We rent palletising cells to food and drink packers, who run them hard for a season and then send them back. We need a six-axis robot arm on its own pedestal, with a gripper that handles a whole row of packs at once.

1. Volume: 1,000 units a year.
2. Payload 150 kg at the tool flange, gripper included, with its centre 300 mm from the flange. Reach 3.2 m from the turning axis to the wrist centre.
3. Packs: open trays and low cartons, in rows up to 900 mm long, 320 mm deep, 80 to 120 mm high and 70 kg. They wait on our slatted tables, whose gaps are 22 mm wide at 45 mm pitch.
4. Pace: six rows a minute, with table and pallet a quarter turn apart, two shifts a day.
5. Stacking from 0.15 m to 1.8 m above the floor, out to 2.6 m from the turning axis. The arm must swing through at least 300°.
6. It may stand on no more than 1.0 × 1.0 m of concrete, held by M24 anchors. The complete unit must stay under 2,200 kg for our trucks.
7. The tool flange must be ISO 9409-1-160-11-M12, because our other grippers have to fit.
8. Our control cabinets hold the drives and supply 400 V three-phase, 24 V and 48 V. All cables must plug in at the rear of the base.
9. The cells are hosed down. The arm must be sealed to IP67.
10. The arm must hold its position when power fails. A fitter must be able to free any axis from the base, and set the axes to zero on site without a measuring system. Fitters will kneel on whatever is flat.
11. The maker is an iron foundry with a machine shop. Its milling tables take work up to 1,000 mm long, and it cannot grind gear flanks.

**Design reasoning**

**What a loaded arm at 3.2 m asks for**

1. *Load cases.* I allow 150 kg for the lower arm, 230 kg for elbow and forearm, and 110 kg for the wrist. Stretched out, with the load hanging:
   - Axis 2: 9.81 × (150 × 2.88 + 110 × 2.83 + 230 × 1.68 + 150 × 0.64) = 12.0 kNm.
   - Axis 3: 9.81 × (150 × 1.6 + 110 × 1.55 + 230 × 0.4) = 4.9 kNm.
   - Axis 5, load level with the wrist: 150 × 9.81 × 0.5 = 740 Nm.
   - Pedestal: about 14 kNm at rest. I double it for an emergency stop and design for 30 kNm.

2. *Links.* The shoulder is 320 mm forward, the lower arm 1,280 mm, and the forearm 1,592.5 mm with a 200 mm offset. With axis 2 at its 85° limit, reach is 320 + 1,275 + 1,605 = 3,200 mm.

3. *Pedestal height.* The tines hang about 0.9 m below the wrist, so the wrist works from 1.05 to 2.7 m up. A 900 mm pedestal puts the shoulder at 1.68 m, and the wrist reaches 3.0 m outward over a 1.8 m stack. With the foot on the floor it would reach 2.47 m, short of the 2.6 m.

**Keeping 12 kNm off the shoulder motor**

4. *Spring balancer.* The alternative is a larger drive, but 12 kNm at rest is twice the 6,000 Nm rating of reducer 2. Three nested springs pull on a 175 mm crank instead. Their combined rate is about 155 N/mm, so the force rises from 25 kN upright to 54 kN at 85°. There the lever is 172 mm: 54 × 0.172 = 9.2 kNm. The hands alternate, and each spring has its own centring step. With the lower arm upright the springs have no lever, so the motor alone carries up to 5.7 kNm. Leaned 20° forward with the flange pointing outward, it is left with about 8.1 − 2.2 = 5.9 kNm, above its 5,850 Nm. These masses are estimates; if weighing bears them out, forearm or wrist must be lightened. Leaned back 65° with the forearm forward, they push 7.6 kNm against about 1.5 kNm of weight. That is above the rating, so the controller must keep the arm from dwelling there.

5. *One-sided lower arm.* A forked shoulder would need a second bearing and a wider frame. Here the reducers' own main bearings carry the arm from one side. Motor 2 sits on the other side of the cheek, and comes off with the arm in place.

6. *Drives.* Motor torque × ratio, less losses, gives the rated figure.

| Axis | Ratio | Rated / peak, Nm | Speed |
|---|---|---|---|
| 1 | 217 | 4,800 / 12,000 | 100°/s |
| 2 | 265 | 5,850 / 15,000 | 90°/s |
| 3 | 237 | 5,200 / 9,000 | 90°/s |
| 4 | 68.8 | 1,150 / 2,500 | 170°/s |
| 5 | 196 | 1,160 / 2,500 | 120°/s |
| 6 | 105 | 600 / 1,400 | 190°/s |

   Axis 1 turns about 4,000 kg·m² at full stretch, so its peak torque gives 3 rad/s². A quarter turn takes 1.57/1.75 + 1.75/3 = 1.5 s.

**A hollow forearm without ground gears**

7. *Axis 4 by spur gears.* The harness is only 15.5 mm thick, but its inner clamp, 41 mm high on its arm, is drawn through the forearm with it, so the liner has a 57 mm bore; the wrist-size reducers have bores of 32 and 36 mm. So the motor lies beside the forearm and drives a hollow shaft through two gear pairs, 14:131 and 14:103. Taper roller bearings of 140 and 110 mm bore carry the shaft.

8. *Backlash.* Hobbed flanks move in hardening. The last pair is cut with 0.2 mm of backlash, of which hardening takes up to 0.16 mm. Two eccentric sleeves under the layshaft's bearings then set what is left.

9. *Forearm in two castings.* In one piece it would be 1,419 mm long, too long for the mill that cuts its key seats and window. The joint is a piloted flange with one dowel. At the extension's slim part, 152 mm outside with a 9 mm wall, 2.7 kNm gives about 20 MPa.

**Lifting open trays**

10. *Fork and press.* Vacuum cups find no lid on an open tray. Twenty-four tines at 45 mm pitch pass through the table's gaps, and a padded beam presses from above with up to 1,500 N. A pusher with 360 mm of stroke holds the row on the stack while the fork is drawn out.

11. *Tines of 16 × 2 mm tube* leave 3 mm each side in a 22 mm gap.

**Standing on a rented floor**

12. *Pedestal.* A 500 mm square column with a 20 mm wall sees 30 kNm / 5.44 × 10⁶ mm³ = 5.5 MPa. The foot's soles lie outside its corners, so a 40 mm rib inside each corner backs the 25 mm top plate. Wall and ribs of half the thickness would bear the load, but not its endless turning: their top seam would last about 260 days. The welded pedestal is too large to face; a shim under each sole levels it.

13. *Foot.* It is 995 mm long, to fit the mill. Eight M24 bolts hold it, with one round and one relieved pin.

**Cables that twist, hoses that move**

14. *Inside.* The harness rises through an 80 mm tube in axis 1 and is clamped on both sides of each twisting length. Axis 4 twists it 300° over about a metre; the resolver pairs bear 600° a metre.

15. *Outside.* The gripper's hose slides through two guides, and a sprung retractor with 700 mm of stroke takes up its slack.

16. *Sealing.* O-rings sit at motors and reducers, gaskets under covers, and split grommets where cables pass a wall. The axis 4 gear cover carries bearings, so it seats metal to metal with liquid sealant.

**Making**

- Foot, frame, arm links, wrist: ductile iron, sand cast. A thousand a year carries patterns and core boxes, and coring keeps the lower arm's wall near 11 mm. Machined faces carry 4 mm of stock.
- Lower arm: its seats are 1,280 mm apart, so it goes on a gantry machine, and its holes are drilled in a jig.
- Gear and wrist covers: sand-cast aluminium.
- Gears: 16MnCr5, turned, hobbed and case-hardened, with ground bores or journals.
- Pins, rod, sleeves: 42CrMo4, turned, most with ground seats.
- Pedestal: cut S235, bent and welded.
- Gripper frame: stainless tube and plate, welded. Its beams are sawn aluminium.
- Bought: six motors with brakes and resolvers, five cycloidal reducers, bearings, seals, buffers, both gripper axes and the hose retractor.

**Assembly**

1. Weld the pedestal, corner ribs before top plate; shim the seats.
2. Join frame, reducer 1 and foot aside, and bolt them down. Add motor 1.
3. Fit reducer 2, lower arm and motor 2.
4. Close the balancer in a press and hang it in its brackets. Jack the rod out with a screw in the breather's thread, then pin the eye unloaded.
5. Build elbow and forearm shaft as one unit with reducer 3, and hang it on the arm.
6. Add forearm extension and wrist, then the hose clamps, retractor and junction box.
7. Pull in the harness; fit boards and covers; fill with oil.
8. Add the gripper and its hose.

**Service**

- Six brake buttons lie under a slotted guard on a 6 mm lid that bears a kneeling fitter.
- Each axis has a reamed gauge hole in both its links for setting zero.

**Check against the brief**

- Payload and reach: 3,200 mm met. At full stretch axis 3 needs 4.9 kNm with the load hanging and 5.7 kNm with the flange pointing outward, above its 5.2 kNm rating (4.9 kNm at full speed, by its reducer) and below its peak. Fast moves there also take axis 2 above its rating. So 150 kg at full stretch is missed for steady work and met only for short spells; heating is to be tested. Axis 3 must take the reducer of axis 2, which gives 5,850 Nm with the same motor; it is heavier, 45 mm longer and 55 mm wider, so elbow, lower arm and the stops between them must be redrawn round it. Its torque is only 3% above the 5.7 kNm, which rests on estimated masses, so forearm and wrist must be weighed first. The loaded fork's own centre lies about 0.5 m from the flange, beyond the 300 mm. Level with the wrist it asks axis 5 for 141 × 9.81 × 0.7 = 970 Nm of its 1,160 Nm, so it must move gently when tilted.
- Rows: met. Tines span 1,051 mm, depth is 358 mm and the gap runs from 68 to 138 mm. The gripper weighs about 71 kg, which leaves 79 kg for packs. The pusher stops 4 mm short of the tips of the tines' domed plugs, so the release of a row's last edge is to be tested.
- Six rows a minute: to be tested. Turns take 3.0 s, clamping 1.2 s and pushing 1.2 s, which leaves 4.6 s for the other moves. At full stretch such turns average 12,000 × √(4 × 0.58 / 10) = 5,800 Nm, above the 4,800 Nm of axis 1, so they must be slower there; the cycle at 2.6 m is still to be worked out.
- Two shifts: to be tested. With a 10 mm wall and 20 mm ribs, half turns at full reach and load would give the pedestal's top seam an estimated 1.5 million cycles, about 260 days at this pace. A cracked seam could let the arm fall, so wall and ribs are twice as thick. That about halves the stress in them, and a weld's life grows with the cube: 1.5 × 2³ = 12 million cycles, about 2,080 days. The top plate bends as before, so a fatigue calculation for the robot's whole life, plate included, is still to be made, as is one for the balancer's springs, which see up to 790 MPa. Until then such cells need shorter reach or regular seam checks.
- Stacking: met, 3.0 m at 1.8 m height; at 0.15 m the wrist reaches 2.6 m with axis 2 at 66°. Swing: met, 340°.
- Floor: met, 860 mm square. Its holes take M24 anchors, but their pull in the concrete under 30 kNm has yet to be calculated. The cable box and its sockets overhang it by 221 mm at the rear, 0.9 m up.
- Mass: the budget is 1,815 kg, of which the pedestal takes 460 kg, but the castings may bring it to about 2,030 kg. Both are under 2,200 kg. The larger reducer would add 16 kg, which makes about 2,050 kg before the added iron round that reducer, only 7% under the limit and on estimates. So the mass stays open until the redrawn castings are weighed; if they are too heavy, iron must come off them.
- Flange: met, eleven M12 threads on a 160 mm circle round a 100 mm pilot. Supply and rear connection: met, 400, 24 and 48 V enter through three sockets at the foot's rear.
- IP67: to be tested on the arm. Hosing is missed at the gripper: its servo drive sits under an open hood with a fan, and must be kept dry. It must go into a closed IP67 housing that sheds heat through the back plate; whether that cools it enough has to be worked out.
- Release and zeroing: met, with 24 V from the cabinet. Freed axes can move under weight or the balancer's springs, so arm and gripper must be slung and tied first. Holding: to be tested; at full stretch the brake of axis 3 must bear 5,700 / 237 = 24 Nm, or 22 Nm behind the larger reducer. With the arm leaned back and the flange pointing outward, the brake of axis 2 must bear (7,600 − 1,500 + 740) / 265 = 26 Nm.
- Kneeling: met on the board lid, where 1,000 N on a 200 mm wide strip over the 200 mm opening gives about 40 MPa.
- Maker's limits: missed by the lower arm, 1,600 mm long, and the gripper's three 1,070 mm aluminium bars, which need a gantry machine; otherwise met. May the foundry send these four out to a shop that has one, at a price still to be asked?
- Other weak spots: near the ends of axis 6 the hose bends on about 80 mm, tighter than it likes. In some positions of axis 6 its end elbow meets the wrist about 8° before axis 5 ends. The hose end must be moved on its outrigger, or the ranges of axes 5 and 6 cut to suit. Thick places in the frame and elbow castings may hold small shrinkage voids, so the foundry sections the first castings before it pours the rest.

The model that follows still has the present axis 3 reducer, the open gripper drive and the clash of hose end and wrist; all three must go before release.

design.py (build123d, millimetres) builds the pieces and their assembly, and ends with product, the parts list, where each made piece names the folder of its shop programs. Part 1 of 6:

FILE: design.py
"""Six-axis palletising robot, 150 kg at 3.2 m, on its pedestal, with hose package and fork gripper.

Each link has a frame of its own on its axis: x forward, y to the robot's left and z up, with the lower arm upright and the forearm level.
"""

import math
from bisect import bisect
from collections import defaultdict
from functools import cache
from itertools import accumulate
from typing import NamedTuple

from build123d import *


O, X, Y, Z = Vector(0, 0, 0), Vector(1, 0, 0), Vector(0, 1, 0), Vector(0, 0, 1)
CUT = Mode.SUBTRACT

# ---------------------------------------------------------------- kinds of features

PITCH = {3: 0.5, 4: 0.7, 5: 0.8, 6: 1, 8: 1.25, 10: 1.5, 12: 1.75, 16: 2, 20: 2.5}
TAP_DRILL = {3: 2.5, 4: 3.3, 5: 4.2, 6: 5, 8: 6.8, 10: 8.5, 12: 10.2, 16: 14, 20: 17.5}
CLEARANCE = {3: 3.4, 4: 4.5, 5: 5.5, 6: 6.6, 8: 9, 10: 11, 12: 13.5, 16: 17.5}
COUNTERBORE = {4: 8, 5: 10, 6: 11, 8: 15, 10: 18, 12: 20, 16: 26}
CAP_HEAD = {3: (5.5, 2.5), 4: (7, 3), 5: (8.5, 4), 6: (10, 5), 8: (13, 6), 10: (16, 8), 12: (18, 10), 16: (24, 14)}  # across, key
BUTTON_HEAD = {6: (10.5, 3.3, 4)}  # across, height, key


class Holes(NamedTuple):
    """Holes that start at spots; way points out of the metal. A counterbore stands sink above them, and the drill's point tip below."""
    name: str
    spots: tuple
    way: Vector
    d: float
    depth: float
    thread: int = 0
    reach: float = 0
    sink_d: float = 0
    sink: float = 0
    reamed: bool = False
    fine: float = 0
    tip: float = 0

    @property
    def pitch(self):
        return self.fine or PITCH[self.thread]

    def moved(self, place):
        return self._replace(spots=tuple(point(place, s) for s in self.spots), way=heading(place, self.way))

    def mating(self, thick):
        """The same holes through the flange that lies on them."""
        return self._replace(way=-self.way, depth=thick + 1, tip=0)


class Seat(NamedTuple):
    """A round machined recess or face that stands height above its floor; cored is open already, and the mouth has a lead-in."""
    name: str
    floor: Vector
    way: Vector
    d: float
    height: float
    cored: float = 0
    mouth: float = 0


class Groove(NamedTuple):
    """A circlip's groove in a bore; it stands height above its floor."""
    name: str
    floor: Vector
    way: Vector
    d: float
    height: float


class Flat(NamedTuple):
    """A rectangular machined face, with corners of the cutter's radius."""
    name: str
    floor: Vector
    way: Vector
    length: float
    width: float
    height: float
    corner: float = 11


class Bolts(NamedTuple):
    """Cap screws: spots lie in the parting face, and way points to the heads."""
    name: str
    spots: tuple
    way: Vector
    size: int
    grip: float
    length: int
    sink: float = 0

    @property
    def clear(self):
        return Holes(self.name, tuple(s + self.way * self.grip for s in self.spots), self.way, CLEARANCE[self.size], self.grip + 0.5, sink_d=COUNTERBORE[self.size] if self.sink else 0, sink=self.sink)

    @property
    def tapped(self):
        reach = math.ceil(self.length - self.grip + 1.5 * PITCH[self.size])
        return Holes(self.name, self.spots, self.way, TAP_DRILL[self.size], reach + math.ceil(2 * PITCH[self.size]), self.size, reach)

    def tapped_through(self, thick):
        return Holes(self.name, self.spots, self.way, TAP_DRILL[self.size], thick + 5 * PITCH[self.size], self.size, thick + 2.5 * PITCH[self.size])

    def moved(self, place):
        return self._replace(spots=tuple(point(place, s) for s in self.spots), way=heading(place, self.way))


class Clamp(NamedTuple):
    """A bought split clamp on a foot with two screws; bend is the angle of an elbow on it, in which a hose ends."""
    bore: float
    outer: float
    width: float
    height: float
    screw: int = 6
    bend: float = 0

    @property
    def grip(self):
        """Small clamps have their screws sunk, clear of the cable."""
        return 3 if self.screw == 6 else CLAMP_FOOT

    @property
    def span(self):
        return self.width + 3 * self.screw


class Mount(NamedTuple):
    """The seat of a clamp, and the way that its cable runs."""
    clamp: Clamp
    seat: Vector
    way: Vector
    along: Vector

    @property
    def bolts(self):
        return Bolts("clamp screws", tuple(self.seat + self.along * (s * self.clamp.span / 2) for s in (-1, 1)), self.way, self.clamp.screw, self.clamp.grip, self.clamp.grip + 9, CLAMP_FOOT - self.clamp.grip)

    @property
    def centre(self):
        return self.seat + self.way * self.clamp.height

    @property
    def pad(self):
        return self.clamp.span + 18

    @property
    def cuts(self):
        return Seat("clamp pad", self.seat, self.way, self.pad + 6, STOCK + 1), self.bolts.tapped


class Buffer(NamedTuple):
    """A bought block of polyurethane on a steel plate, with two sunk screws; its back lies on z = 0."""
    length: float
    width: float
    height: float

    @property
    def bolts(self):
        return Bolts("buffer", grid((-20, 20), (0,), (0,)), Z, 6, 6, 16, self.height - 6)


class Gear(NamedTuple):
    module: float
    teeth: int
    width: float
    shift: float = 0

    @property
    def radius(self):
        return self.module * self.teeth / 2

    @property
    def tip(self):
        return self.radius + self.module * (1 + self.shift)

    @property
    def backlash(self):
        return 0.04 * self.module


class Motor(NamedTuple):
    """A servo motor: flange face on z = 0, shaft toward +z, sockets on the +x side or, if they lie at its full length, on the rear cover. Without a plug it has potted leads."""
    square: float
    length: float
    pilot: float
    circle: float
    screw: int
    flange: float
    shaft: float
    shaft_length: float
    key: float
    sockets: float
    plug: float

    @property
    def bolts(self):
        return Bolts("motor screws", ring(O, Z, self.circle, 4, 45), -Z, self.screw, self.flange, 35 if self.screw == 12 else 20)

    @property
    def out(self):
        return X if self.sockets < self.length else -Z

    @property
    def power(self):
        if not self.plug:
            return Vector(self.square / 2 - 2, 0, -self.sockets)
        return Vector(self.square / 2 + 2.5, -9.5, -self.sockets) if self.out == X else Vector(-28, 25, -self.length)

    @property
    def signal(self):
        return Vector(self.square / 2 + 2.5, self.plug / 2 + 3, -self.sockets) if self.out == X else Vector(-28, -25, -self.length)


class Reducer(NamedTuple):
    """A cycloidal reducer: its flange lies from z = 0 toward the carrier's face at z = out."""
    flange_d: float
    flange: float
    spigot_d: float
    spigot: float
    body_d: float
    carrier_d: float
    out: float
    bore: float
    face_seal: float
    case_bolts: Bolts
    carrier_bolts: Bolts


def across(way):
    return Y if abs(way.X) > 0.9 else X


def plane(origin, way, along=None):
    return Plane(origin, x_dir=along or across(way), z_dir=way)


def point(place, spot):
    return Vector(*(round(v, 6) for v in (place * Pos(spot)).position))


def heading(place, way):
    return Vector(*(round(v, 9) for v in (place * Pos(way)).position - place.position))


def ring(centre, way, circle, count, first=0, skip=()):
    """Spots evenly spaced on a circle."""
    face = plane(centre, way)
    return tuple(face.from_local_coords(polar(circle / 2, first + 360 * k / count)) for k in range(count) if k not in skip)


def polar(radius, angle):
    return radius * math.cos(math.radians(angle)), radius * math.sin(math.radians(angle))


def grid(xs, ys, zs):
    return tuple(Vector(x, y, z) for x in xs for y in ys for z in zs)


def oblong(u0, u1, v0, v1, corner=0):
    return [(u0, v0, corner), (u1, v0, corner), (u1, v1, corner), (u0, v1, corner)]


def mirrored(half):
    """An outline that is symmetric about its first axis, from its upper half."""
    return [*half, *((p[0], -p[1], *p[2:]) for p in reversed(half))]


# ---------------------------------------------------------------- sizes: skeleton and pose

PEDESTAL_HEIGHT = 900
SHOULDER = Vector(320, 0, 780)
LOWER_ARM, ELBOW_OFFSET, FOREARM, FLANGE = 1280, 200, 1592.5, 200
POSE = (23, 48, -20, 0, 62, 23)
RANGES = ((-170, 170), (-65, 85), (-180, 70), (-300, 300), (-130, 130), (-360, 360))
SPEEDS = (100, 90, 90, 170, 120, 190)

FOOT = Pos(0, 0, PEDESTAL_HEIGHT) * Rot(Z=-90)
FRAME = FOOT * Rot(Z=POSE[0])
ARM = FRAME * Pos(SHOULDER) * Rot(Y=POSE[1])
ELBOW = ARM * Pos(0, 0, LOWER_ARM) * Rot(Y=POSE[2])
WRIST = ELBOW * Pos(0, 0, ELBOW_OFFSET) * Rot(X=POSE[3])
FORK = WRIST * Pos(FOREARM, 0, 0)
TILT = FORK * Rot(Y=POSE[4])
TOOL = TILT * Pos(FLANGE, 0, 0) * Rot(X=POSE[5]) * Rot(Y=-90) * Rot(Z=90)

STOCK = 4  # on machined faces of castings
LEAD = 0.8  # lead-in chamfers
PLAY = 0.04  # H7/g6 pilots, off the shaft
PRESS = 0.04
K6 = 0.01  # on the radius of journals
N7 = 0.02  # off the bore of bearing seats and of hubs that are shrunk on
SEAL_SQUEEZE, GROMMET_SQUEEZE = 1.2, 1.8  # a good tenth of the wall of each rubber grommet
D9 = 0.2  # play of the pilots whose seats are not ground
CLAMP_FOOT = 7

# ---------------------------------------------------------------- sizes: bought drives

MAIN_MOTOR = Motor(180, 280, 130, 215, 12, 16, 28, 58, 8, 245, 28)
ROLL_MOTOR = Motor(140, 240, 110, 165, 8, 10, 24, 50, 8, 200, 21)
WRIST_MOTOR = Motor(110, 210, 80, 126, 8, 10, 19, 54, 6, 70, 0)  # its leads pass the journal, and are plugged in under the cable cover
TILT_MOTOR = WRIST_MOTOR._replace(sockets=WRIST_MOTOR.length, plug=21)  # it is plugged in under the cable cover

REDUCER_1 = Reducer(510, 30, 440, 15, 420, 340, 155, 150, 198,
                    Bolts("reducer 1 case", ring(O, Z, 474, 18, 270, skip=(0,)), Z, 16, 13, 40, 17),
                    Bolts("reducer 1 carrier", ring(Z * 155, Z, 280, 16), Z, 16, 26, 50))
REDUCER_2 = Reducer(380, 32, 320, 35, 320, 280, 95, 60, 170,
                    Bolts("reducer 2 case", ring(O, Z, 352, 24, 7.5), Z, 12, 32, 55),
                    Bolts("reducer 2 carrier", ring(Z * 95, Z, 216, 16, 11.25), Z, 16, 26, 50))
REDUCER_3 = Reducer(325, 25, 284, 35, 280, 240, 50, 60, 126,
                    Bolts("reducer 3 case", ring(O, Z, 304, 32, 5.625), Z, 10, 25, 45),
                    Bolts("reducer 3 carrier", ring(Z * 50, Z, 164, 14, 0), Z, 16, 46, 70, 17))
REDUCER_5 = Reducer(186, 14, 150, 10, 150, 124, 52, 32, 110,
                    Bolts("reducer 5 case", ring(Z * 14, Z, 170, 12, 15), -Z, 8, 14, 30),
                    Bolts("reducer 5 carrier", ring(Z * 52, Z, 92, 8, 22.5), -Z, 10, 50, 65, 12))
REDUCER_6 = Reducer(162, 14, 126, 12, 126, 108, 58, 36, 50,
                    Bolts("reducer 6 case", ring(O, Z, 146, 16, 11.25), Z, 8, 14, 25),
                    Bolts("reducer 6 carrier", ring(Z * 58, Z, 74, 8, 22.5), Z, 10, 19, 35, 11))

# the pair at the output of axis 4 is cut with 0.2 of backlash, of which hardening takes up to 0.16; two eccentric sleeves set what is left. Its flanks are not ground
# gears
PINION_1, WHEEL_1 = Gear(3, 20, 28), Gear(3, 140, 25)
PINION_4, WHEEL_4 = Gear(1.5, 14, 22, 0.3), Gear(1.5, 131, 18, -0.3)
LAY_PINION, ROLL_WHEEL = Gear(2.5, 14, 56, 0.3), Gear(2.5, 103, 52, -0.3)
PINION_5, IDLER_5, WHEEL_5 = Gear(2, 24, 16), Gear(2, 55, 16), Gear(2, 58, 16)
CYCLOID_RATIO = {1: 31, 2: 265, 3: 237, 5: 81, 6: 105}

TRUNK_CLAMP = Clamp(32, 44, 16, 29)  # high enough for the trunk to pass 4 over its screws
ARM_CLAMP, BRANCH_CLAMP, FOREARM_CLAMP, WRIST_CLAMP = (Clamp(bore, bore + 12, 16, 22) for bore in (23.5, 19.5, 15.5, 11))
BLUE_CLAMP, BLACK_CLAMP = Clamp(43, 88, 32, 50, 8), Clamp(53.1, 108, 44, 88, 8)
SLIDER_CLAMP, END_CLAMP, HOSE_GUIDE = Clamp(BLACK_CLAMP.bore, 88, 44, 50, 8), Clamp(42, 90, 28, 70, 8, 45), BLACK_CLAMP._replace(bore=70)
END_RADIUS, END_SOCKET, END_SIDE = 90, 30, (-Z).rotate(Axis.X, -25)  # that elbow turns down and forward, and has a socket for the hose
END_BEND = Axis(Vector(8, 0, END_CLAMP.height) + END_SIDE * END_RADIUS, X.cross(END_SIDE))
END_WAY = X.rotate(Axis(O, END_BEND.direction), END_CLAMP.bend)
END_FLOOR = END_BEND.position + END_WAY.cross(END_BEND.direction) * END_RADIUS

# ---------------------------------------------------------------- sizes: pedestal and foot

COLUMN, COLUMN_WALL, COLUMN_BEND = 500, 20, 45  # the welder bevels its top edge and welds it through
RIB, RIB_THICK = (85, 160), 40  # one inside each corner of the column backs the top plate under a sole
RIB_AT = (COLUMN / 2 - COLUMN_WALL - COLUMN_BEND) * math.sqrt(2) + math.sqrt(COLUMN_BEND ** 2 - (RIB_THICK / 2) ** 2)
TOP_PLATE, TOP_THICK = 800, 25
SHIM = 1  # one under each sole, picked in steps of 0.1 to level them within 0.2; the welded pedestal is too large to be faced
FLOOR_PLATE, FLOOR_THICK = 860, 20
ANCHORS = grid((-380, 380), (-380, 0, 380), (0,)) + grid((0,), (-380, 380), (0,))
GUSSET, GUSSET_THICK, GUSSET_AT = (170, 260), 10, 150
FOOT_BOLTS = tuple(Vector(*polar(400, 45 + 90 * k + s * 7.5), 0) for k in range(4) for s in (-1, 1))
FOOT_SLEEVES = (Vector(*polar(400, 45), 0), Vector(*polar(400, 225), 0))
PIN_SHANKS = 20, 16  # of the round and the relieved locating pin
SOLE_PAD = oblong(350, 428, -76, 76, 14)
SOLE, SKIRT, NECK_R, NECK_TOP, FOOT_DECK, FOOT_REAR = 40, 347, 233, 270, 150, -618
BOX_WIDTH, BOX_TOP, TRAY_AT = 550, 182, 36
BULKHEAD, BULKHEAD_WALL = -346, 14  # it seals the box from the hollow of the foot
FRAME_SEAT = FOOT_DECK + REDUCER_1.out
AT_REDUCER_1 = plane(Z * FRAME_SEAT, -Z).location
DECK_UNDER = FOOT_DECK - REDUCER_1.carrier_bolts.grip
TUBE_D, TUBE_BORE, TUBE_TOP = 90, 80, 388
SHEET, PLATE_THICK = 3, 4
LID_THICK = 6  # a fitter may kneel on it
GASKET, GASKET_SHEET = 1, 1.2  # as squeezed, as cut
PLATE_BOLTS = Bolts("connector plate", grid((FOOT_REAR,), (-240, -80, 80, 240), (29, 159)), -X, 6, PLATE_THICK + GASKET, 12)
LID_BOLTS = Bolts("board cover", grid((-598, -382), range(-215, 216, 86), (BOX_TOP,)) + grid((-490,), (-215, 215), (BOX_TOP,)), Z, 6, LID_THICK + GASKET, 16)
TRAY_BOLTS = Bolts("board tray", grid((-560, -460), (-175, 175), (TRAY_AT,)), Z, 6, SHEET, 12)
# a gland plate closes the bulkhead's hand hole. It carries the trunk's grommet and clamp, which are closed in the open, before it is pushed home
GLAND_CENTRE, GLAND_THICK, GLAND_SHELF = Vector(BULKHEAD, -20, 94), 10, 10
GLAND_GAP, GLAND_SHEET = 2.5, 3  # its gasket as squeezed and as cut: a thick one, as no cutter reaches the cored face
GLAND, HAND_HOLE = oblong(-86, 86, -53, 53, 26), oblong(-66, 66, -43, 43, 16)
AT_GLAND = plane(GLAND_CENTRE - X * (GLAND_GAP + GLAND_THICK), X).location
GLAND_BOLTS = Bolts("gland plate", tuple(GLAND_CENTRE + s for s in grid((0,), (-76, 76), (-26, 26))), -X, 6, GLAND_THICK + GLAND_GAP, 20)
FOOT_MOUNT = Mount(TRUNK_CLAMP, Vector(BULKHEAD + 62, GLAND_CENTRE.Y, 63), Z, X)
TRUNK_HOLE = Holes("cable seal", (Vector(AT_GLAND.position.X, GLAND_CENTRE.Y, FOOT_MOUNT.centre.Z),), -X, 52, GLAND_THICK + 1)
WELL_PLUG = Vector(272, 0, 178)  # empties the well round reducer 1
DRAIN_1, DRAIN_COCK = Vector(0, 63, DECK_UNDER), Vector(0, SKIRT, 62)
EARTH_BOLT = Bolts("earth", (Vector(-420, -172, 50),), Z, 6, 1, 10)
STOP_PIN, STOP_SOCKET = Vector(310, 20, 356), 85


def oil_thread(spot, way, depth, reach=23):
    """A port M16 x 1.5 to ISO 9974."""
    return Holes("oil port", (spot,), way, 14.5, depth, 16, reach, fine=1.5)


def oil_port(spot, way, *depths):
    return Seat("plug seat", spot, way, 34, STOCK + 2), oil_thread(spot, way, *depths)


def small_port(spot, way, depth):
    """A port M10 x 1 to ISO 9974."""
    return Seat("plug seat", spot, way, 24, STOCK + 2), Holes("small port", (spot,), way, 9, depth, 10, 11, fine=1)


def lifting_threads(size, way, *spots):
    """For swivel eye bolts, which are taken out after the lift"""
    return Holes("lifting thread", spots, way, TAP_DRILL[size], 1.5 * size + 6, size, 1.5 * size + 2)


def gauge_hole(spot, way):
    """Each axis has one in both its links: the calibration gauge's two pins enter them when the axis is at zero."""
    return Holes("gauge hole", (spot + way * 2,), way, 6, 10, reamed=True, tip=1.8)


FOOT_CUTS = (
    *(Seat("sole", Vector(*polar(390, 45 + 90 * k), 0), -Z, 216, STOCK + 1) for k in range(4)),
    Seat("deck underside", Z * DECK_UNDER, -Z, 320, STOCK + 1, 80),
    REDUCER_1.carrier_bolts.moved(AT_REDUCER_1).clear,
    Holes("guide pins", FOOT_SLEEVES, -Z, 20, 22, reamed=True),
    Seat("carrier seat", Z * FOOT_DECK, Z, REDUCER_1.carrier_d, 7, 80, 6),
    Seat("tube bore", Z * (DECK_UNDER - 1), Z, TUBE_D, 28, 80, 27),
    Holes("foot bolts", tuple(s + Z * SOLE for s in FOOT_BOLTS), Z, 28, SOLE + 0.5, sink_d=50, sink=16),
    Flat("cover face", Vector(-490, 0, BOX_TOP), Z, 256, 470, STOCK + 1), LID_BOLTS.tapped,
    *(Seat("tray boss", s, Z, 32, STOCK + 1) for s in TRAY_BOLTS.spots + EARTH_BOLT.spots), TRAY_BOLTS.tapped, EARTH_BOLT.tapped,
    Flat("connector face", Vector(FOOT_REAR, 0, 94), -X, 540, 176, STOCK + 1), PLATE_BOLTS.tapped, GLAND_BOLTS.tapped,
    oil_thread(WELL_PLUG, X, 60), oil_thread(DRAIN_1, -Z, 28), oil_thread(DRAIN_COCK, Y, 28), gauge_hole(Vector(0, -NECK_R, 258), -Y),
    *(lifting_threads(20, way, *(way * SKIRT + Vector(x, 0, 80) for x in (-150, 150))) for way in (Y, -Y)))  # the whole arm, folded, hangs on these four

# ---------------------------------------------------------------- sizes: frame and balancer

DRUM_R, FRAME_DECK, CHEEK_R, CHEEK_OUT = 270, 380, 202, 115
MOTOR_1 = Vector(0, PINION_1.radius + WHEEL_1.radius, 386)
WHEEL_1_AT, TUBE_SEAL_AT = 326, 370
AT_MOTOR_1 = plane(MOTOR_1, -Z, -X).location
AT_REDUCER_2 = plane(SHOULDER, -Y).location
MOTOR_2_Y = 80
AT_MOTOR_2 = plane(SHOULDER + Y * MOTOR_2_Y, -Y, -X).location
TRUNNION = Vector(-305, -225, 580)
CRADLE_FACE, BRACKET_IN, BRACKET_WIDTH = -262, 201, 46
CRANK = 175  # axis 2 to the rod's eye, which lies in line with the trunnions when the arm is upright
EYE = (Vector(TRUNNION.X, 0, TRUNNION.Z) - SHOULDER).normalized() * CRANK + Y * TRUNNION.Y
BRACKET_BOLTS = Bolts("trunnion bracket", grid((CRADLE_FACE - TRUNNION.X,), (0,), (-62, 62)), -X, 16, 34, 60)
AT_BRACKETS = [Pos(TRUNNION + Y * (s * (BRACKET_IN + BRACKET_WIDTH / 2))) * Rot(X=90 - 90 * s) for s in (1, -1)]
PIN_BOLT = Bolts("stop pin", (STOP_PIN + Vector(22, 0, 62),), X, 10, 13, 30, 15)
PIN_BOSS = PIN_BOLT.spots[0] + X * 27
AXIS_MOUNT = Mount(TRUNK_CLAMP, Vector(0, 43, 640), -Y, Z)  # high up, so that axis 1 twists the harness over its longest length
DECK_MOUNT, TURN_MOUNT = Mount(ARM_CLAMP, Vector(125, -185, 388), Z, Y), Mount(ARM_CLAMP, Vector(-20, -82, 400), Z, X)
WALL_MOUNT = Mount(BRANCH_CLAMP, Vector(-20, 100, 716), Z, Y)
HOSE_MOUNT = Mount(BLUE_CLAMP, Vector(-220, -4, 696), Z, Vector(polar(1, 40)))
POST_BOLTS = Bolts("hose post", grid((-222,), (-474,), (530, 600)), -Y, 10, 3, 20)
ANVILS = (Vector(517, -46, 640), Vector(105, -46, 674))  # where the buffers of axis 2 meet the frame
BUFFER, SMALL_BUFFER = Buffer(70, 60, 36), Buffer(70, 45, 46)  # the rated torques of axes 2 and 3 press them with 7.4 and 8.4 MPa
FILL_1, FILL_2 = Vector(-120, -10, FRAME_DECK + 4), SHOULDER + Vector(0, 62, 226)
DRAIN_2 = SHOULDER + Vector(0, CHEEK_OUT + 5, -170)
FRAME_LIFT = lifting_threads(16, Z, Vector(186, 58, 964), Vector(-228, 80, 700), Vector(-235, -440, 692))  # the frame, with reducer and foot, hangs level on these

FRAME_CUTS = (
    Seat("flange seat 1", Z * FRAME_SEAT, -Z, REDUCER_1.flange_d + 4, 31, 430),
    Seat("spigot bore 1", Z * (FRAME_SEAT + 18), -Z, REDUCER_1.spigot_d, 19, 430, 18),
    REDUCER_1.case_bolts.moved(AT_REDUCER_1).tapped,
    Seat("stop pin bore", STOP_PIN + Z * STOP_SOCKET, -Z, 44, STOP_SOCKET + 2, 0, STOP_SOCKET),
    Flat("motor face 1", MOTOR_1, Z, 208, 208, STOCK + 1), Seat("motor pilot 1", MOTOR_1 - Z * 6, Z, MAIN_MOTOR.pilot, 7, 70, 6),
    MAIN_MOTOR.bolts.moved(AT_MOTOR_1).tapped,
    Seat("tube seal seat", Z * TUBE_SEAL_AT, -Z, 110, 13, 94, 12), PIN_BOLT.clear, *(mount.bolts.tapped for mount in (AXIS_MOUNT, TURN_MOUNT, DECK_MOUNT, WALL_MOUNT, HOSE_MOUNT)),
    *oil_port(FILL_1, Z, 32), *oil_port(FILL_2, Z, 52), *oil_port(DRAIN_2, Y, 42, 38), gauge_hole(Vector(80, -258, 315), -Y), gauge_hole(SHOULDER + Vector(CHEEK_R - 3, 8, 0), X),
    FRAME_LIFT,
    Seat("flange seat 2", SHOULDER, -Y, REDUCER_2.flange_d + 6, STOCK + 1, 310),
    Seat("spigot bore 2", SHOULDER + Y * 38, -Y, REDUCER_2.spigot_d, 39, 310, 38),
    REDUCER_2.case_bolts.moved(AT_REDUCER_2).tapped, POST_BOLTS.tapped,
    Seat("motor face 2", SHOULDER + Y * MOTOR_2_Y, Y, 250, STOCK + 1, 120), Seat("motor pilot 2", SHOULDER + Y * (MOTOR_2_Y - 6), Y, MAIN_MOTOR.pilot, 7, 120, 6),
    MAIN_MOTOR.bolts.moved(AT_MOTOR_2).tapped,
    *(Flat("cradle face", Vector(CRADLE_FACE, at.position.Y, TRUNNION.Z), -X, 64, 184, height) for at, height in zip(AT_BRACKETS, (15, STOCK + 1))),
    *(BRACKET_BOLTS.moved(at).tapped for at in AT_BRACKETS))

# rows: height, from and to forward, from and to leftward, fullness
APRON = [(322, 110, 246, -130, 110, 2.5), (345, 110, 278, -200, 128, 3), (385, 185, 316, -196, 124, 3.5), (440, 250, 362, -158, 119, 4), (520, 330, 424, -118, 118, 5), (590, 385, 478, -90, 118, 5), (636, 410, 510, -86, 118, 5)]
CRADLE_ARM = [(296, -200, 20, -262, -190, 3), (325, -252, 40, -312, -205, 4), (375, -256, -30, -368, -268, 4), (440, -257, -105, -425, -348, 4), (510, -258, -160, -462, -404, 5), (580, -258, -184, -470, -410, 5), (672, -258, -212, -468, -412, 5)]

# the balancer's frame: origin between the trunnions, z toward the eye
CAN_R, CAN_BORE, CAN_REAR, CAN_FRONT, CAN_NOSE = 170, 159, -135, 348, 372
SPRING_SEAT, ROD_D, ROD_THREAD, PIN_D = 334, 50, 30, 40
TRUNNION_SEAT, TRUNNION_DEPTH, TRUNNION_FACE = 60, 26, BRACKET_IN - 6  # the trunnion's collar stops on this face, and 8 of iron stay under its seat
PISTON_FROM_EYE, EYE_NECK, EYE_R, EYE_WIDTH = 580, 80, 46, 36
SPRINGS = {"Outer spring": (30, 310, 5, "right"), "Middle spring": (24, 242, 6.75, "left"), "Inner spring": (19, 186, 9, "right")}  # wire, outside, active coils, hand
SPRING_STEP, SPRING_PLAY = 8, 1  # each spring has a seat of its own, which centres it by its bore on the piston and by its outside in the housing
SPRING_LIFT = {name: k * SPRING_STEP for k, name in enumerate(SPRINGS)}
SPRING_FREE = 595  # 25 kN with the arm upright, 54 kN and 9.2 kNm at 85 degrees; the hardened, peened and preset bar (EN 10089) then sees 790 MPa
EYE_POSED = point(Pos(SHOULDER) * Rot(Y=POSE[1]), EYE)
BALANCER = FRAME * plane(TRUNNION, (EYE_POSED - TRUNNION).normalized(), Y.cross(EYE_POSED - TRUNNION).normalized()).location
ROD = BALANCER * Pos(0, 0, (EYE_POSED - TRUNNION).length)
SPRING_FITTED = SPRING_SEAT + PISTON_FROM_EYE - (EYE_POSED - TRUNNION).length
END_BOLTS = Bolts("end plate", ring(Z * CAN_REAR, Z, 346, 8, 22.5), -Z, 10, 20, 35)
JACK_THREAD = oil_thread(Z * END_BOLTS.grip, Z, END_BOLTS.grip + 8, END_BOLTS.grip + 4)  # with the breather out, a screw in it pushes the rod and unloads the eye's pin
SLEEVE_BOLTS = Bolts("guide sleeve", ring(Z * CAN_NOSE, Z, 116, 6), Z, 10, 12, 30)
CAN_LIFT = lifting_threads(12, -X, Vector(-CAN_R - 26, 0, 90))
CAN_CUTS = (
    Seat("end face", Z * CAN_REAR, -Z, 384, STOCK + 1, 310), END_BOLTS.tapped,
    Seat("nose face", Z * CAN_NOSE, Z, 164, STOCK + 1, 80), Seat("sleeve bore", Z * (CAN_NOSE - 32), Z, 90, 33, 80, 32), SLEEVE_BOLTS.tapped, CAN_LIFT,
    *(cut for way in (Y, -Y) for cut in (Seat("trunnion face", way * TRUNNION_FACE, way, 116, STOCK + 1), Seat("trunnion bore", way * (TRUNNION_FACE - TRUNNION_DEPTH), way, TRUNNION_SEAT, TRUNNION_DEPTH + 1, 0, TRUNNION_DEPTH))))

# ---------------------------------------------------------------- sizes: lower arm

ARM_SKIN = [(-178, -178, 178, -250, -92, 5), (40, -176, 176, -256, -92, 5), (180, -154, 156, -286, -92, 4.5), (265, -130, 141, -298, -93, 4.2), (340, -134, 130, -306, -94, 4), (640, -146, 100, -328, -122, 4),
            (900, -142, 92, -346, -156, 4), (1060, -142, 104, -348, -166, 4), (1240, -142, 140, -330, -172, 4.5), (1422, -142, 142, -324, -172, 5)]
ARM_ROOM = [(136, -146, 148, -262, -108, 4.5), (265, -118, 129, -285, -106, 4.2), (340, -123, 119, -295, -105, 4), (640, -135, 89, -317, -133, 4), (900, -131, 81, -335, -167, 4), (950, -131, 83, -336, -178, 4), (1015, -131, 88, -335, -220, 4), (1075, -130, 95, -333, -226, 4), (1148, -126, 106, -326, -230, 4)]
AXIS_3 = Z * LOWER_ARM
ELBOW_FACE = -165
AT_REDUCER_3 = plane(Y * ELBOW_FACE, -Y).location
HUB_FACE_2, HUB_FACE_3 = -REDUCER_2.out, ELBOW_FACE - REDUCER_3.out
HUB_FLOOR_2, HUB_FLOOR_3 = HUB_FACE_2 - REDUCER_2.carrier_bolts.grip, -276
EAR_OUT, EAR_IN, EYE_SLOT = -298, -148, 60
LOW_MOUNT, HIGH_MOUNT = Mount(ARM_CLAMP, Vector(0, -176, 168), -Y, Z), Mount(ARM_CLAMP, Vector(-40, -278, 1142), -Y, Z)
BLUE_MOUNTS = Mount(BLUE_CLAMP, Vector(-20, -340, 390), -Y, Z), Mount(BLUE_CLAMP, Vector(-20, -370, 925), -Y, Z)
DAMPER_BOLT = Bolts("damper", (Vector(106, -174, 750),), X, 8, 10, 20, 10)
SPARE_THREAD = Holes("spare thread", (Vector(60, -333, 730),), -Y, TAP_DRILL[8], 12, 8, 10)  # for a third hose clamp
BOND_BOLT = Bolts("earth", (Vector(26, -176, 230),), -Y, 6, 1, 10)
# the arm carries all four buffers; they meet the frame's anvils and the horns of the elbow's lug just past the ends of axes 2 and 3
AT_SHOULDER_BUFFERS = [Rot(Y=-end) * plane(spot - SHOULDER + Z * (BUFFER.height + 3), -Z, Y).location for spot, end in zip(ANVILS, reversed(RANGES[1]))]
STOP_RADII, STOP_SIDES, STOP_ANGLE = (174, 174 + SMALL_BUFFER.length), (-201, SMALL_BUFFER.width - 201), 20.5  # of the buffers' faces about axis 3
AT_ELBOW_BUFFERS = [Pos(AXIS_3) * Rot(Y=-STOP_ANGLE * s) * plane(Vector(-s * SMALL_BUFFER.height, sum(STOP_SIDES) / 2, -sum(STOP_RADII) / 2), X * s, Z).location for s in (1, -1)]
ARM_LIFT = lifting_threads(16, -X, Vector(-140, -190, 400), Vector(-147, -242, 880))
KEEPER_BOLT = Bolts("pin keeper", (Vector(EYE.X, EAR_OUT, EYE.Z + 36),), -Y, 8, 6, 20)
# the eye's bearing stands between the pin's shoulder and a spacer on the step of the pin's bore, clear of the slot's cast cheeks
PIN_HEAD, EYE_STEP, DRILL_POINT = 50, EYE.Y + EYE_SLOT / 2 + 6, 0.6  # the step keeps the slope of the drill's point
EYE_PIN_HOLES = [Holes("eye pin", (Vector(EYE.X, EAR_OUT, EYE.Z),), -Y, d, end - EAR_OUT) for d, end in ((PIN_HEAD, EYE_STEP), (PIN_D, EAR_IN))]
EYE_PIN_DRILLS = [hole._replace(d=hole.d - 0.5, tip=DRILL_POINT * (hole.d - 0.5) / 2) for hole in EYE_PIN_HOLES]
ARM_CUTS = (
    Seat("carrier seat 2", Y * HUB_FACE_2, Y, REDUCER_2.carrier_d, 9, 150, 8),
    Seat("carrier seat 3", AXIS_3 + Y * HUB_FACE_3, Y, REDUCER_3.carrier_d, 10, 110, 9),
    Seat("screw face 2", Y * HUB_FLOOR_2, -Y, 244, STOCK + 1, 176),
    Seat("ear face", Vector(EYE.X, EAR_OUT, EYE.Z), -Y, 104, STOCK + 1),
    *(cut for mount in (LOW_MOUNT, HIGH_MOUNT, *BLUE_MOUNTS) for cut in mount.cuts),
    REDUCER_2.carrier_bolts.moved(plane(O, -Y).location).clear, REDUCER_3.carrier_bolts.moved(Pos(AXIS_3) * AT_REDUCER_3).clear,
    *EYE_PIN_DRILLS, KEEPER_BOLT.tapped, Seat("earth pad", BOND_BOLT.spots[0], -Y, 26, STOCK + 1), BOND_BOLT.tapped, gauge_hole(Vector(162, -96, 0), X), gauge_hole(AXIS_3 + Vector(-142, -250, 0), -X),
    DAMPER_BOLT.tapped, SPARE_THREAD, ARM_LIFT, *(size.bolts.moved(at * Pos(0, 0, 0.5)).tapped for size, places in ((BUFFER, AT_SHOULDER_BUFFERS), (SMALL_BUFFER, AT_ELBOW_BUFFERS)) for at in places))

# ---------------------------------------------------------------- sizes: elbow housing and forearm

AXIS_4 = Z * ELBOW_OFFSET
MOTOR_3_Y = 20
AT_MOTOR_3 = plane(Y * MOTOR_3_Y, -Y, -X).location
LAYSHAFT = AXIS_4 + Y * (LAY_PINION.radius + ROLL_WHEEL.radius)
MOTOR_4 = LAYSHAFT + Y * (PINION_4.radius + WHEEL_4.radius)
NOSE_FACE, FRONT_SEAT, REAR_SEAT, GEAR_FLOOR, GEAR_FACE, COVER_BACK = 270, 215, -130, -158, -222, -292
MOTOR_4_X, WHEEL_4_X, ROLL_WHEEL_X = -136, -243, -161
AT_MOTOR_4 = plane(MOTOR_4 + X * MOTOR_4_X, -X, Y).location
FRONT_BEARING, REAR_BEARING, LAY_BEARING = (140, 190, 32), (110, 150, 25), (25, 47, 15)  # 32928, 32922, 32005 X
TAIL_BEARING, TAIL_SEAT = (17, 25, 16), -281  # NK 17/16 carries the far end of pinion 4
FRONT_SEAL, SMALL_SEAL = (180, 210, 15), (90, 110, 12)
LAY_FRONT, LAY_REAR = GEAR_FLOOR + LAY_BEARING[2], -279  # floors of the layshaft's bearing seats
GEAR_CASE = mirrored([(-151, 151, 151), (25, 151, 151), (345, 90, 60)])  # about axis 4: leftward, up
GEAR_PINS = Holes("cover dowels", tuple(AXIS_4 + Vector(GEAR_FACE, y, z) for y, z in ((155, 117.5), polar(142.5, 216))), -X, 6, 9, reamed=True)
LAY_SHIM = ROLL_SHIM = 1  # ground to the preload of the taper bearings
# the cups of the layshaft sit in eccentric sleeves, which are pressed in with their marks turned alike, so far that 0.04 of backlash is left where the wheel runs tightest
LAY_SLEEVE, LAY_THROW = 57, 0.2
LAY_SEAT = LAYSHAFT - Z * LAY_THROW  # drawn at the middle of the setting
# an anvil backs the layshaft through a port while its wheel and rear cone are pressed on; a plug then shuts it
ANVIL_PORT, ANVIL_BOSS, TAPER_PLUG = oil_thread(LAYSHAFT + X * (LAY_FRONT + 2), -X, 22, 18), LAYSHAFT + X * (LAY_FRONT + 15), 10
GEAR_ROOM = mirrored([(-134, 134, 134), (23, 134, 134), (323, 75, 44)])
GEAR_BOLTS = Bolts("gear cover", tuple(AXIS_4 + Vector(GEAR_FACE, y, z) for y, z in mirrored([polar(142.5, 162), polar(142.5, 126), (0, 142.5), (110, 126), (200, 108.5), (288, 91.5), (334, 28)])), -X, 6, 18, 30, 52)
AT_CAP, CAP_FACE = plane(AXIS_4 + X * COVER_BACK, -X).location, COVER_BACK - GASKET
CAP_BOLTS = Bolts("cable cap", ring(AXIS_4 + X * COVER_BACK, X, 176, 4, 45), -X, 6, 10, 20, 3)
TOP_PAD = 342
DRESS_BOLTS = Bolts("hose bracket", grid((215, 250), (-10, 50), (TOP_PAD,)), Z, 10, 8, 25)
BEARER_BOLTS = Bolts("retractor bearer", grid((-92,), (-30, 40), (TOP_PAD,)), Z, 10, 8, 25)
TOP_MOUNT = Mount(ARM_CLAMP, Vector(165, -30, TOP_PAD), Z, Y)
CASE_MOUNT = Mount(BRANCH_CLAMP, Vector(-190, 357, 205), Y, X)
CAP_MOUNT = Mount(FOREARM_CLAMP, AXIS_4 + Vector(COVER_BACK - 16, 190, 0), -X, Y)
BOX_BOLTS = Bolts("box bracket", grid((-110,), (-115, -75), (-140,)), -X, 8, 8, 20)
SIDE_MOUNT = Mount(FOREARM_CLAMP, Vector(150, 119, 200), Y, Z)
# gearboxes 3 to 5 fill and drain through one plug each, with the arm turned to suit, and reducer 6 is greased
FILL_3, FILL_4 = Vector(0, -112, -168), Vector(40, 0, 318)
ELBOW_LIFT = lifting_threads(16, Z, Vector(-30, 0, TOP_PAD))
ELBOW_CUTS = (
    Seat("flange seat 3", Y * ELBOW_FACE, -Y, 340, STOCK + 1, 274), Seat("spigot bore 3", Y * (ELBOW_FACE + 38), -Y, REDUCER_3.spigot_d, 39, 274, 38),
    REDUCER_3.case_bolts.moved(AT_REDUCER_3).tapped,
    Seat("motor face 3", Y * MOTOR_3_Y, Y, 170, STOCK + 1, 120), Flat("motor pad 3", Y * MOTOR_3_Y, Y, 190, 190, STOCK + 1),
    Seat("motor pilot 3", Y * (MOTOR_3_Y - 6), Y, MAIN_MOTOR.pilot, 7, 120, 6), MAIN_MOTOR.bolts.moved(AT_MOTOR_3).tapped, *CASE_MOUNT.cuts, *SIDE_MOUNT.cuts,
    Seat("nose face", AXIS_4 + X * NOSE_FACE, X, 256, STOCK + 1, 180), Seat("seal seat", AXIS_4 + X * (NOSE_FACE - 18), X, FRONT_SEAL[1], 19, 180, 18),
    Seat("front bearing seat", AXIS_4 + X * FRONT_SEAT, X, FRONT_BEARING[1] - N7, 38, 174, 37),
    Flat("motor face 4", MOTOR_4 + X * MOTOR_4_X, X, 156, 156, STOCK + 1), Seat("motor pilot 4", MOTOR_4 + X * (MOTOR_4_X - 6), X, ROLL_MOTOR.pilot, 7, 50, 6),
    ROLL_MOTOR.bolts.moved(AT_MOTOR_4).tapped,
    Flat("cover face", AXIS_4 + Vector(GEAR_FACE, 97, 0), -X, 514, 320, STOCK + 1), GEAR_BOLTS.tapped, GEAR_PINS,
    Seat("rear bearing seat", AXIS_4 + X * REAR_SEAT, -X, REAR_BEARING[1] - N7, 29, 136, 28), Seat("layshaft seat", LAY_SEAT + X * LAY_FRONT, -X, LAY_SLEEVE, 16, 0, 15),
    Seat("layshaft relief", ANVIL_PORT.spots[0], -X, 38, 3), ANVIL_PORT,
    Flat("bracket pad", Vector(-110, -95, -140), -X, 80, 40, STOCK + 1), BOX_BOLTS.tapped,
    Flat("top pad", Vector(205, 5, TOP_PAD), Z, 140, 150, STOCK + 1), DRESS_BOLTS.tapped, TOP_MOUNT.bolts.tapped, *oil_port(FILL_4, Z, 38, 26),
    *(Seat("bearer boss", s, Z, 32, STOCK + 1) for s in BEARER_BOLTS.spots), BEARER_BOLTS.tapped,
    *oil_port(FILL_3, -Z, 60, 36), ELBOW_LIFT, gauge_hole(Vector(-165, -150, 0), -X), gauge_hole(AXIS_4 + Vector(258, 0, -122), -Z))

COLLAR_X, COLLAR_R, COLLAR_CIRCLE, WRIST_X, WRIST_R, WRIST_CIRCLE = 690, 109, 194, 1122.5, 102, 180
SHAFT_END, SHAFT_BORE, WHEEL_SEAT, NUT_THREAD, NUT_WIDTH = -296, 66, 100, 95, 17
LINER_D, LINER_BORE, LINER_END, LINER_SEAT = 63, 57, 330, 72  # a plastic pipe keeps the harness off the cast bore
AT_LINER_BUSH, LINER_FLANGE = Pos(0, 0, SHAFT_END), (94, 8)  # across, thick
LINER_BOLTS = Bolts("liner bush", ring(O, Z, (LINER_SEAT + SMALL_SEAL[0]) / 2, 2), -Z, 4, LINER_FLANGE[1] - 4.5, 10, 4.5)  # they hold its bush on the shaft's tail, and lie sunk, clear of the harness
WINDOW_X, WINDOW_Y = 470, -92
CLAMP_ARM_BOLTS = Bolts("clamp arm", grid((WINDOW_X - 17, WINDOW_X + 17), (44,), (0,)), -Y, 6, 5, 16)  # reached through the window
AT_CLAMP_ARM = plane(Y * CLAMP_ARM_BOLTS.spots[0].Y, -Y).location
SHAFT_MOUNT = Mount(FOREARM_CLAMP, point(AT_CLAMP_ARM, Vector(730, 0, CLAMP_ARM_BOLTS.grip)), -Y, X)  # axis 4 twists a metre of harness behind it
WINDOW_BOLTS = Bolts("window cover", grid((WINDOW_X - 74, WINDOW_X + 74), (WINDOW_Y,), (0,)), -Y, 6, SHEET + GASKET, 12)  # button heads, which pass under the cross tube as axis 4 turns
COLLAR_BOLTS = Bolts("collar", ring(X * COLLAR_X, X, COLLAR_CIRCLE, 12, 15), -X, 10, 24, 40)
WRIST_BOLTS = Bolts("wrist flange", ring(X * WRIST_X, X, WRIST_CIRCLE, 12, 15), -X, 10, 20, 35)
# the backs of both flanges are turned where the screws' heads bear: inside, outside, place along axis 4
COLLAR_BACK, WRIST_BACK = ((circle - COUNTERBORE[bolts.size], 2 * rim + STOCK, bolts.clear.spots[0].X) for circle, rim, bolts in ((COLLAR_CIRCLE, COLLAR_R, COLLAR_BOLTS), (WRIST_CIRCLE, WRIST_R, WRIST_BOLTS)))
# a pilot centres each flange, and one dowel clocks it
COLLAR_PINS, WRIST_PINS = (Holes("flange dowel", (Vector(x, circle / 2, 0),), -X, 8, 12, reamed=True, tip=2.3) for x, circle in ((COLLAR_X, COLLAR_CIRCLE), (WRIST_X, WRIST_CIRCLE)))

# ---------------------------------------------------------------- sizes: wrist, from its centre

FORK_REAR, THROAT, FORK_GAP = WRIST_X - FOREARM, -220, 104
RIGHT_FACE, LEFT_FACE, GEAR_WALL, GEARS_5_Y = -140, 122, -122, -142
REDUCER_5_Y, TILT_SIDE = -128, 80
AT_REDUCER_5 = plane(Y * REDUCER_5_Y, Y).location
IDLERS = [-(WHEEL_5.radius + IDLER_5.radius * k) for k in (1, 3)]
MOTOR_5 = Vector(IDLERS[1] - IDLER_5.radius - PINION_5.radius, -104, 0)
AT_MOTOR_5 = plane(MOTOR_5, -Y, -X).location
SUPPORT_BEARING, IDLER_BEARING, SUPPORT_Y = (90, 115, 13), (20, 47, 14), 92  # 61818, 6204
AT_IDLERS = [plane(Vector(x, GEARS_5_Y, 0), -Y).location for x in IDLERS]
AXLE_FACE, AXLE_SEAT, AXLE_DEPTH = GEAR_WALL - 2, 20, 12
AXLE_SHOULDER = GEARS_5_Y - AXLE_FACE
AXLE_BOLT = Bolts("axle screw", (Z * (AXLE_SHOULDER - AXLE_DEPTH),), Z, 8, 48, 60)  # through the axle: it draws bearing and shoulder against the fork


def right_cheek(inset=0):
    return mirrored([(-398 + inset, 76 - inset, 50 - 0.6 * inset), (-120, 122 - inset, 400), (122 - inset, 122 - inset, 122 - inset)])


def left_cheek(inset=0):
    return mirrored([(-398 + inset, 82 - inset, 44 - 0.6 * inset), (-180, 98 - inset, 400), (98 - inset, 98 - inset, 98 - inset)])


RIGHT_BOLTS = Bolts("gear cover", tuple(Vector(x, RIGHT_FACE, z) for x, z in mirrored([(-386, 27), (-345, 71), (-285, 81), (-225, 91), (-165, 101), (-105, 108), (-50, 109), polar(109, 88), polar(109, 63), polar(109, 38), polar(109, 13)])), -Y, 8, 9, 20, 3)
LEFT_BOLTS = Bolts("cable cover", tuple(Vector(x, LEFT_FACE, z) for x, z in mirrored([(-378, 62), (-225, 84), (-100, 88), polar(88, 75), polar(88, 25)])), Y, 6, 7, 16, 26)
CHEEK_MOUNT = Mount(WRIST_CLAMP, Vector(-170, 120, 0), Y, X)
CHEEK_PLUG, GREASE_6 = Vector(96, 104, 0), Vector(82, 0, 80)
FORK_CUTS = (
    Flat("gear cover face", Vector(-138, RIGHT_FACE, 0), -Y, 536, 260, STOCK + 1), RIGHT_BOLTS.tapped,
    Seat("flange seat 5", Y * (REDUCER_5_Y + REDUCER_5.flange), -Y, REDUCER_5.flange_d + 3, 9, 140),
    Seat("reducer bore 5", Y * -85, -Y, REDUCER_5.body_d, 30, 140, 29), REDUCER_5.case_bolts.moved(AT_REDUCER_5).tapped,
    *(cut for x in IDLERS for cut in (Seat("axle boss", Vector(x, AXLE_FACE, 0), -Y, 42, STOCK + 1), Seat("axle seat", Vector(x, AXLE_FACE + AXLE_DEPTH, 0), -Y, AXLE_SEAT, AXLE_DEPTH + 1, 0, AXLE_DEPTH))),
    *(AXLE_BOLT.moved(at).tapped for at in AT_IDLERS),
    Flat("cable cover face", Vector(-150, LEFT_FACE, 0), Y, 512, 212, STOCK + 1), LEFT_BOLTS.tapped,
    Seat("support bearing seat", Y * (SUPPORT_Y - 1), Y, SUPPORT_BEARING[1] + PLAY, 24, 106, 23),  # the outer ring floats in it
    *CHEEK_MOUNT.cuts, *small_port(CHEEK_PLUG, X, 14), gauge_hole(Vector(-10, -110, 122), Z),
    Flat("motor face 5", MOTOR_5, Y, 116, 116, STOCK + 1), Seat("motor pilot 5", MOTOR_5 - Y * 6, Y, WRIST_MOTOR.pilot, 7, 56, 6), WRIST_MOTOR.bolts.moved(AT_MOTOR_5).tapped,
    Seat("flange face", X * FORK_REAR, -X, 216, STOCK + 1, 120), Seat("flange pilot", X * (FORK_REAR + 8), -X, 130, 9, 120, 8), WRIST_BOLTS.moved(Pos(-FOREARM, 0, 0)).tapped, WRIST_PINS.moved(Pos(-FOREARM, 0, 0)))

TILT_R, TILT_GAP, MOTOR_6_X, REDUCER_6_X = 82, 60, 70, 102
AT_MOTOR_6 = plane(X * MOTOR_6_X, X, Y).location
AT_REDUCER_6 = plane(X * REDUCER_6_X, X).location
JOURNAL_BOLTS = Bolts("journal", ring(Y * (TILT_SIDE - 4), Y, 74, 6), Y, 6, 26, 35, 8)
JOURNAL_HOLE = Holes("cable seal", (Y * (TILT_SIDE + 8),), Y, 32, 12)  # its grommet shuts the cable room, and holds the leads of motor 6
TILT_CUTS = (
    Seat("flange seat 6", X * REDUCER_6_X, X, 172, STOCK + 1, 116), Seat("spigot bore 6", X * (REDUCER_6_X - 14), X, REDUCER_6.spigot_d, 15, 70, 14), REDUCER_6.case_bolts.moved(AT_REDUCER_6).tapped,
    Flat("motor face 6", X * MOTOR_6_X, -X, 104, 114, STOCK + 1), Seat("motor pilot 6", X * (MOTOR_6_X + 6), -X, WRIST_MOTOR.pilot, 7, 70, 6), WRIST_MOTOR.bolts.moved(AT_MOTOR_6).tapped,
    Seat("carrier seat 5", Y * (4 - TILT_SIDE), -Y, REDUCER_5.carrier_d, 8, 0, 4), REDUCER_5.carrier_bolts.moved(AT_REDUCER_5).tapped_through(TILT_SIDE - 4 - TILT_GAP),
    Seat("journal seat", Y * (TILT_SIDE - 4), Y, SUPPORT_BEARING[0], 8, 56, 4), JOURNAL_BOLTS.tapped, *small_port(GREASE_6, Z, 47), gauge_hole(Vector(58, 0, TILT_R), Z))

# the tool flange is ISO 9409-1-160-11-M12: rim 200 h8, pilot 100 H7, eleven threads and a dowel 12 H7 on one circle; the gripper takes six of the threads
DISC_R, DISC_PILOT, TOOL_CIRCLE, DISC_SEAT = 100, 100, 160, FLANGE - REDUCER_6_X - REDUCER_6.out
TOOL_BOLTS = Bolts("tool flange", ring(O, Z, TOOL_CIRCLE, 6), -Z, 12, 12, 30)
TOOL_DOWEL = Y * (TOOL_CIRCLE / 2)
AT_CARRIER_6 = plane(Z * (FLANGE - REDUCER_6_X), -Z).location
DISC_CUTS = (REDUCER_6.carrier_bolts.moved(AT_CARRIER_6).clear._replace(sink=14), TOOL_BOLTS._replace(spots=ring(O, Z, TOOL_CIRCLE, 12, 90, skip=(0,))).tapped,
             gauge_hole(Vector(0, -DISC_R, 32), -Y), Holes("dowel", (TOOL_DOWEL,), -Z, 12, 14, reamed=True))

# ---------------------------------------------------------------- sizes: electrics in the foot

TRAY_THICK, STANDOFF, BOARD_POST, BOARD_THICK = 3, 10, 129, 1.6
BOARD_AT = TRAY_AT + STANDOFF
MEASURING_BOARD, BRAKE_BOARD = (150, 100), (120, 60)
AT_MEASURING_BOARD, AT_BRAKE_BOARD = Pos(-510, 88, BOARD_AT) * Rot(Z=90), Pos(-470, -72, TRAY_AT + TRAY_THICK + BOARD_POST)
BUTTONS = tuple(Vector(15 * k - 37.5, 14.75, 6.7) for k in range(6))  # tops of the brake buttons on their board
AT_BATTERY = Pos(-548, -100, TRAY_AT + TRAY_THICK) * Rot(Z=90)
BATTERY_BOLTS = Bolts("battery", grid((-42, 42), (0,), (0,)), Z, 3, 3, 6)
PLATE_OUT = FOOT_REAR - GASKET - PLATE_THICK
AT_POWER_SOCKET, AT_SIGNAL_SOCKET, AT_USER_SOCKET = (plane(Vector(PLATE_OUT, y, 112), -X).location for y in (0, 150, -150))
POWER_SOCKET_BOLTS = Bolts("socket", grid((-65, 65), (-16, 16), (0,)), Z, 4, 4, 8)
SIGNAL_SOCKET_BOLTS = Bolts("socket", grid((-16, 16), (-16, 16), (0,)), Z, 4, 4, 8)

LINK_NETS = ("+24V", "GND", "TX+", "TX-", "RX+", "RX-", "PTC0", "PTC6")
RESOLVER_PLUGS = {"J2": (1, 2), "J5": (3, 4), "J3": (5, 6)}
BRAKE_FEED, BRAKE_AMPS = ("BUTTONS", "LIFT", "0V", "0V"), (0.8, 0.8, 0.8, 0.6, 0.5, 0.5)


def resolver_nets(axis):
    """Four pairs, each with the drain wire of its screen: excitation, sine, cosine, and the thermistor in its chain."""
    pairs = (f"EXC{(axis + 2) // 3}", "GND"), (f"SIN{axis}", f"SIN{axis}N"), (f"COS{axis}", f"COS{axis}N"), (f"PTC{axis - 1}", f"PTC{axis}")
    return [net for pair in pairs for net in (*pair, "SCREEN")]


def board_bolts(size):
    return Bolts("board", grid((5 - size[0] / 2, size[0] / 2 - 5), (5 - size[1] / 2, size[1] / 2 - 5), (0,)), Z, 3, BOARD_THICK, 6)


BOARD_POST_BOLTS = Bolts("board post", tuple(s - Z * BOARD_POST for s in board_bolts(BRAKE_BOARD).spots), -Z, 3, TRAY_THICK, 8)


# ---------------------------------------------------------------- sizes: hose package

POST, POST_FOOT, POST_HEIGHT, POST_MITRE = 30, Vector(-222, -489, 466), 264, 35
SHELF_THICK = 10
SHELF_MOUNTS = [Mount(BLUE_CLAMP, Vector(x, y, SHELF_THICK), Z, Vector(polar(1, angle))) for x, y, angle in ((38, 0, 0), (107, -19, 5))]
AT_SHELVES = Pos(POST_FOOT + Z * POST_HEIGHT) * Rot(X=POST_MITRE) * Rot(Z=90), Pos(POST_FOOT + Vector(POST / 2 + 30, 0, 4))
DRESS_THICK = 8
GUIDE_MOUNTS = [Mount(HOSE_GUIDE, Vector(x, 150, TOP_PAD + DRESS_THICK), Z, X) for x in (275, 480)]
# the upper hose slides through both guides. Behind them it is clamped to the retractor's sprung slider, which pays it out as the wrist winds it up, and it comes back in a U to its anchor
RETRACTOR, RETRACTOR_STROKE, RETRACTOR_END, SLIDER = (60, 30), 700, 10, (84, 8)  # width and height; length and height
RETRACTOR_LENGTH = RETRACTOR_STROKE + SLIDER[0] + 2 * RETRACTOR_END
AT_RETRACTOR = Pos(GUIDE_MOUNTS[0].seat - X * (RETRACTOR_LENGTH + 45))  # its rear end
RETRACTOR_BOLTS = [Bolts("retractor", grid((x,), (-40, 40), (0,)), Z, 6, 8, 16) for x in (RETRACTOR_LENGTH - 344, RETRACTOR_LENGTH - 16)]
SLIDER_MOUNT = Mount(SLIDER_CLAMP, point(AT_RETRACTOR, Vector(RETRACTOR_END + SLIDER[0] / 2, 0, RETRACTOR[1] + SLIDER[1])), Z, X)
SLIDER_BOLTS = SLIDER_MOUNT.bolts.moved(AT_RETRACTOR.inverse())
ANCHOR_MOUNT = Mount(BLACK_CLAMP, Vector(-230, 470, TOP_PAD + DRESS_THICK), Z, X)
CROSS_TUBE, CROSS_TUBE_LENGTH = 40, 495
AT_CROSS_TUBE = plane(Vector(390, -205, TOP_PAD - CROSS_TUBE / 2), Y).location
AT_TUBE_CLAMP = Pos(AT_CROSS_TUBE.position.X, 82, TOP_PAD)
FITTING_BALL, FITTING_WAY = Z * -14, (-Z).rotate(Axis.X, 12)  # the blue hose comes up to the cross tube through a ball joint
TUBE_CLAMP_BOLTS = Bolts("tube clamp", grid((-28, 28), (0,), (0,)), -Z, 6, 42, 50, 10)
AT_JUNCTION_BOX = plane(Vector(-110, 42, -260), X).location
JUNCTION_BOX = (104, 120, 64)
JUNCTION_IN = Holes("M12 power", (Vector(-26, -38, JUNCTION_BOX[2]),), Z, 18.4, 9.5), Holes("M12", (Vector(-26, 0, JUNCTION_BOX[2]),), Z, 15.4, 9.5)
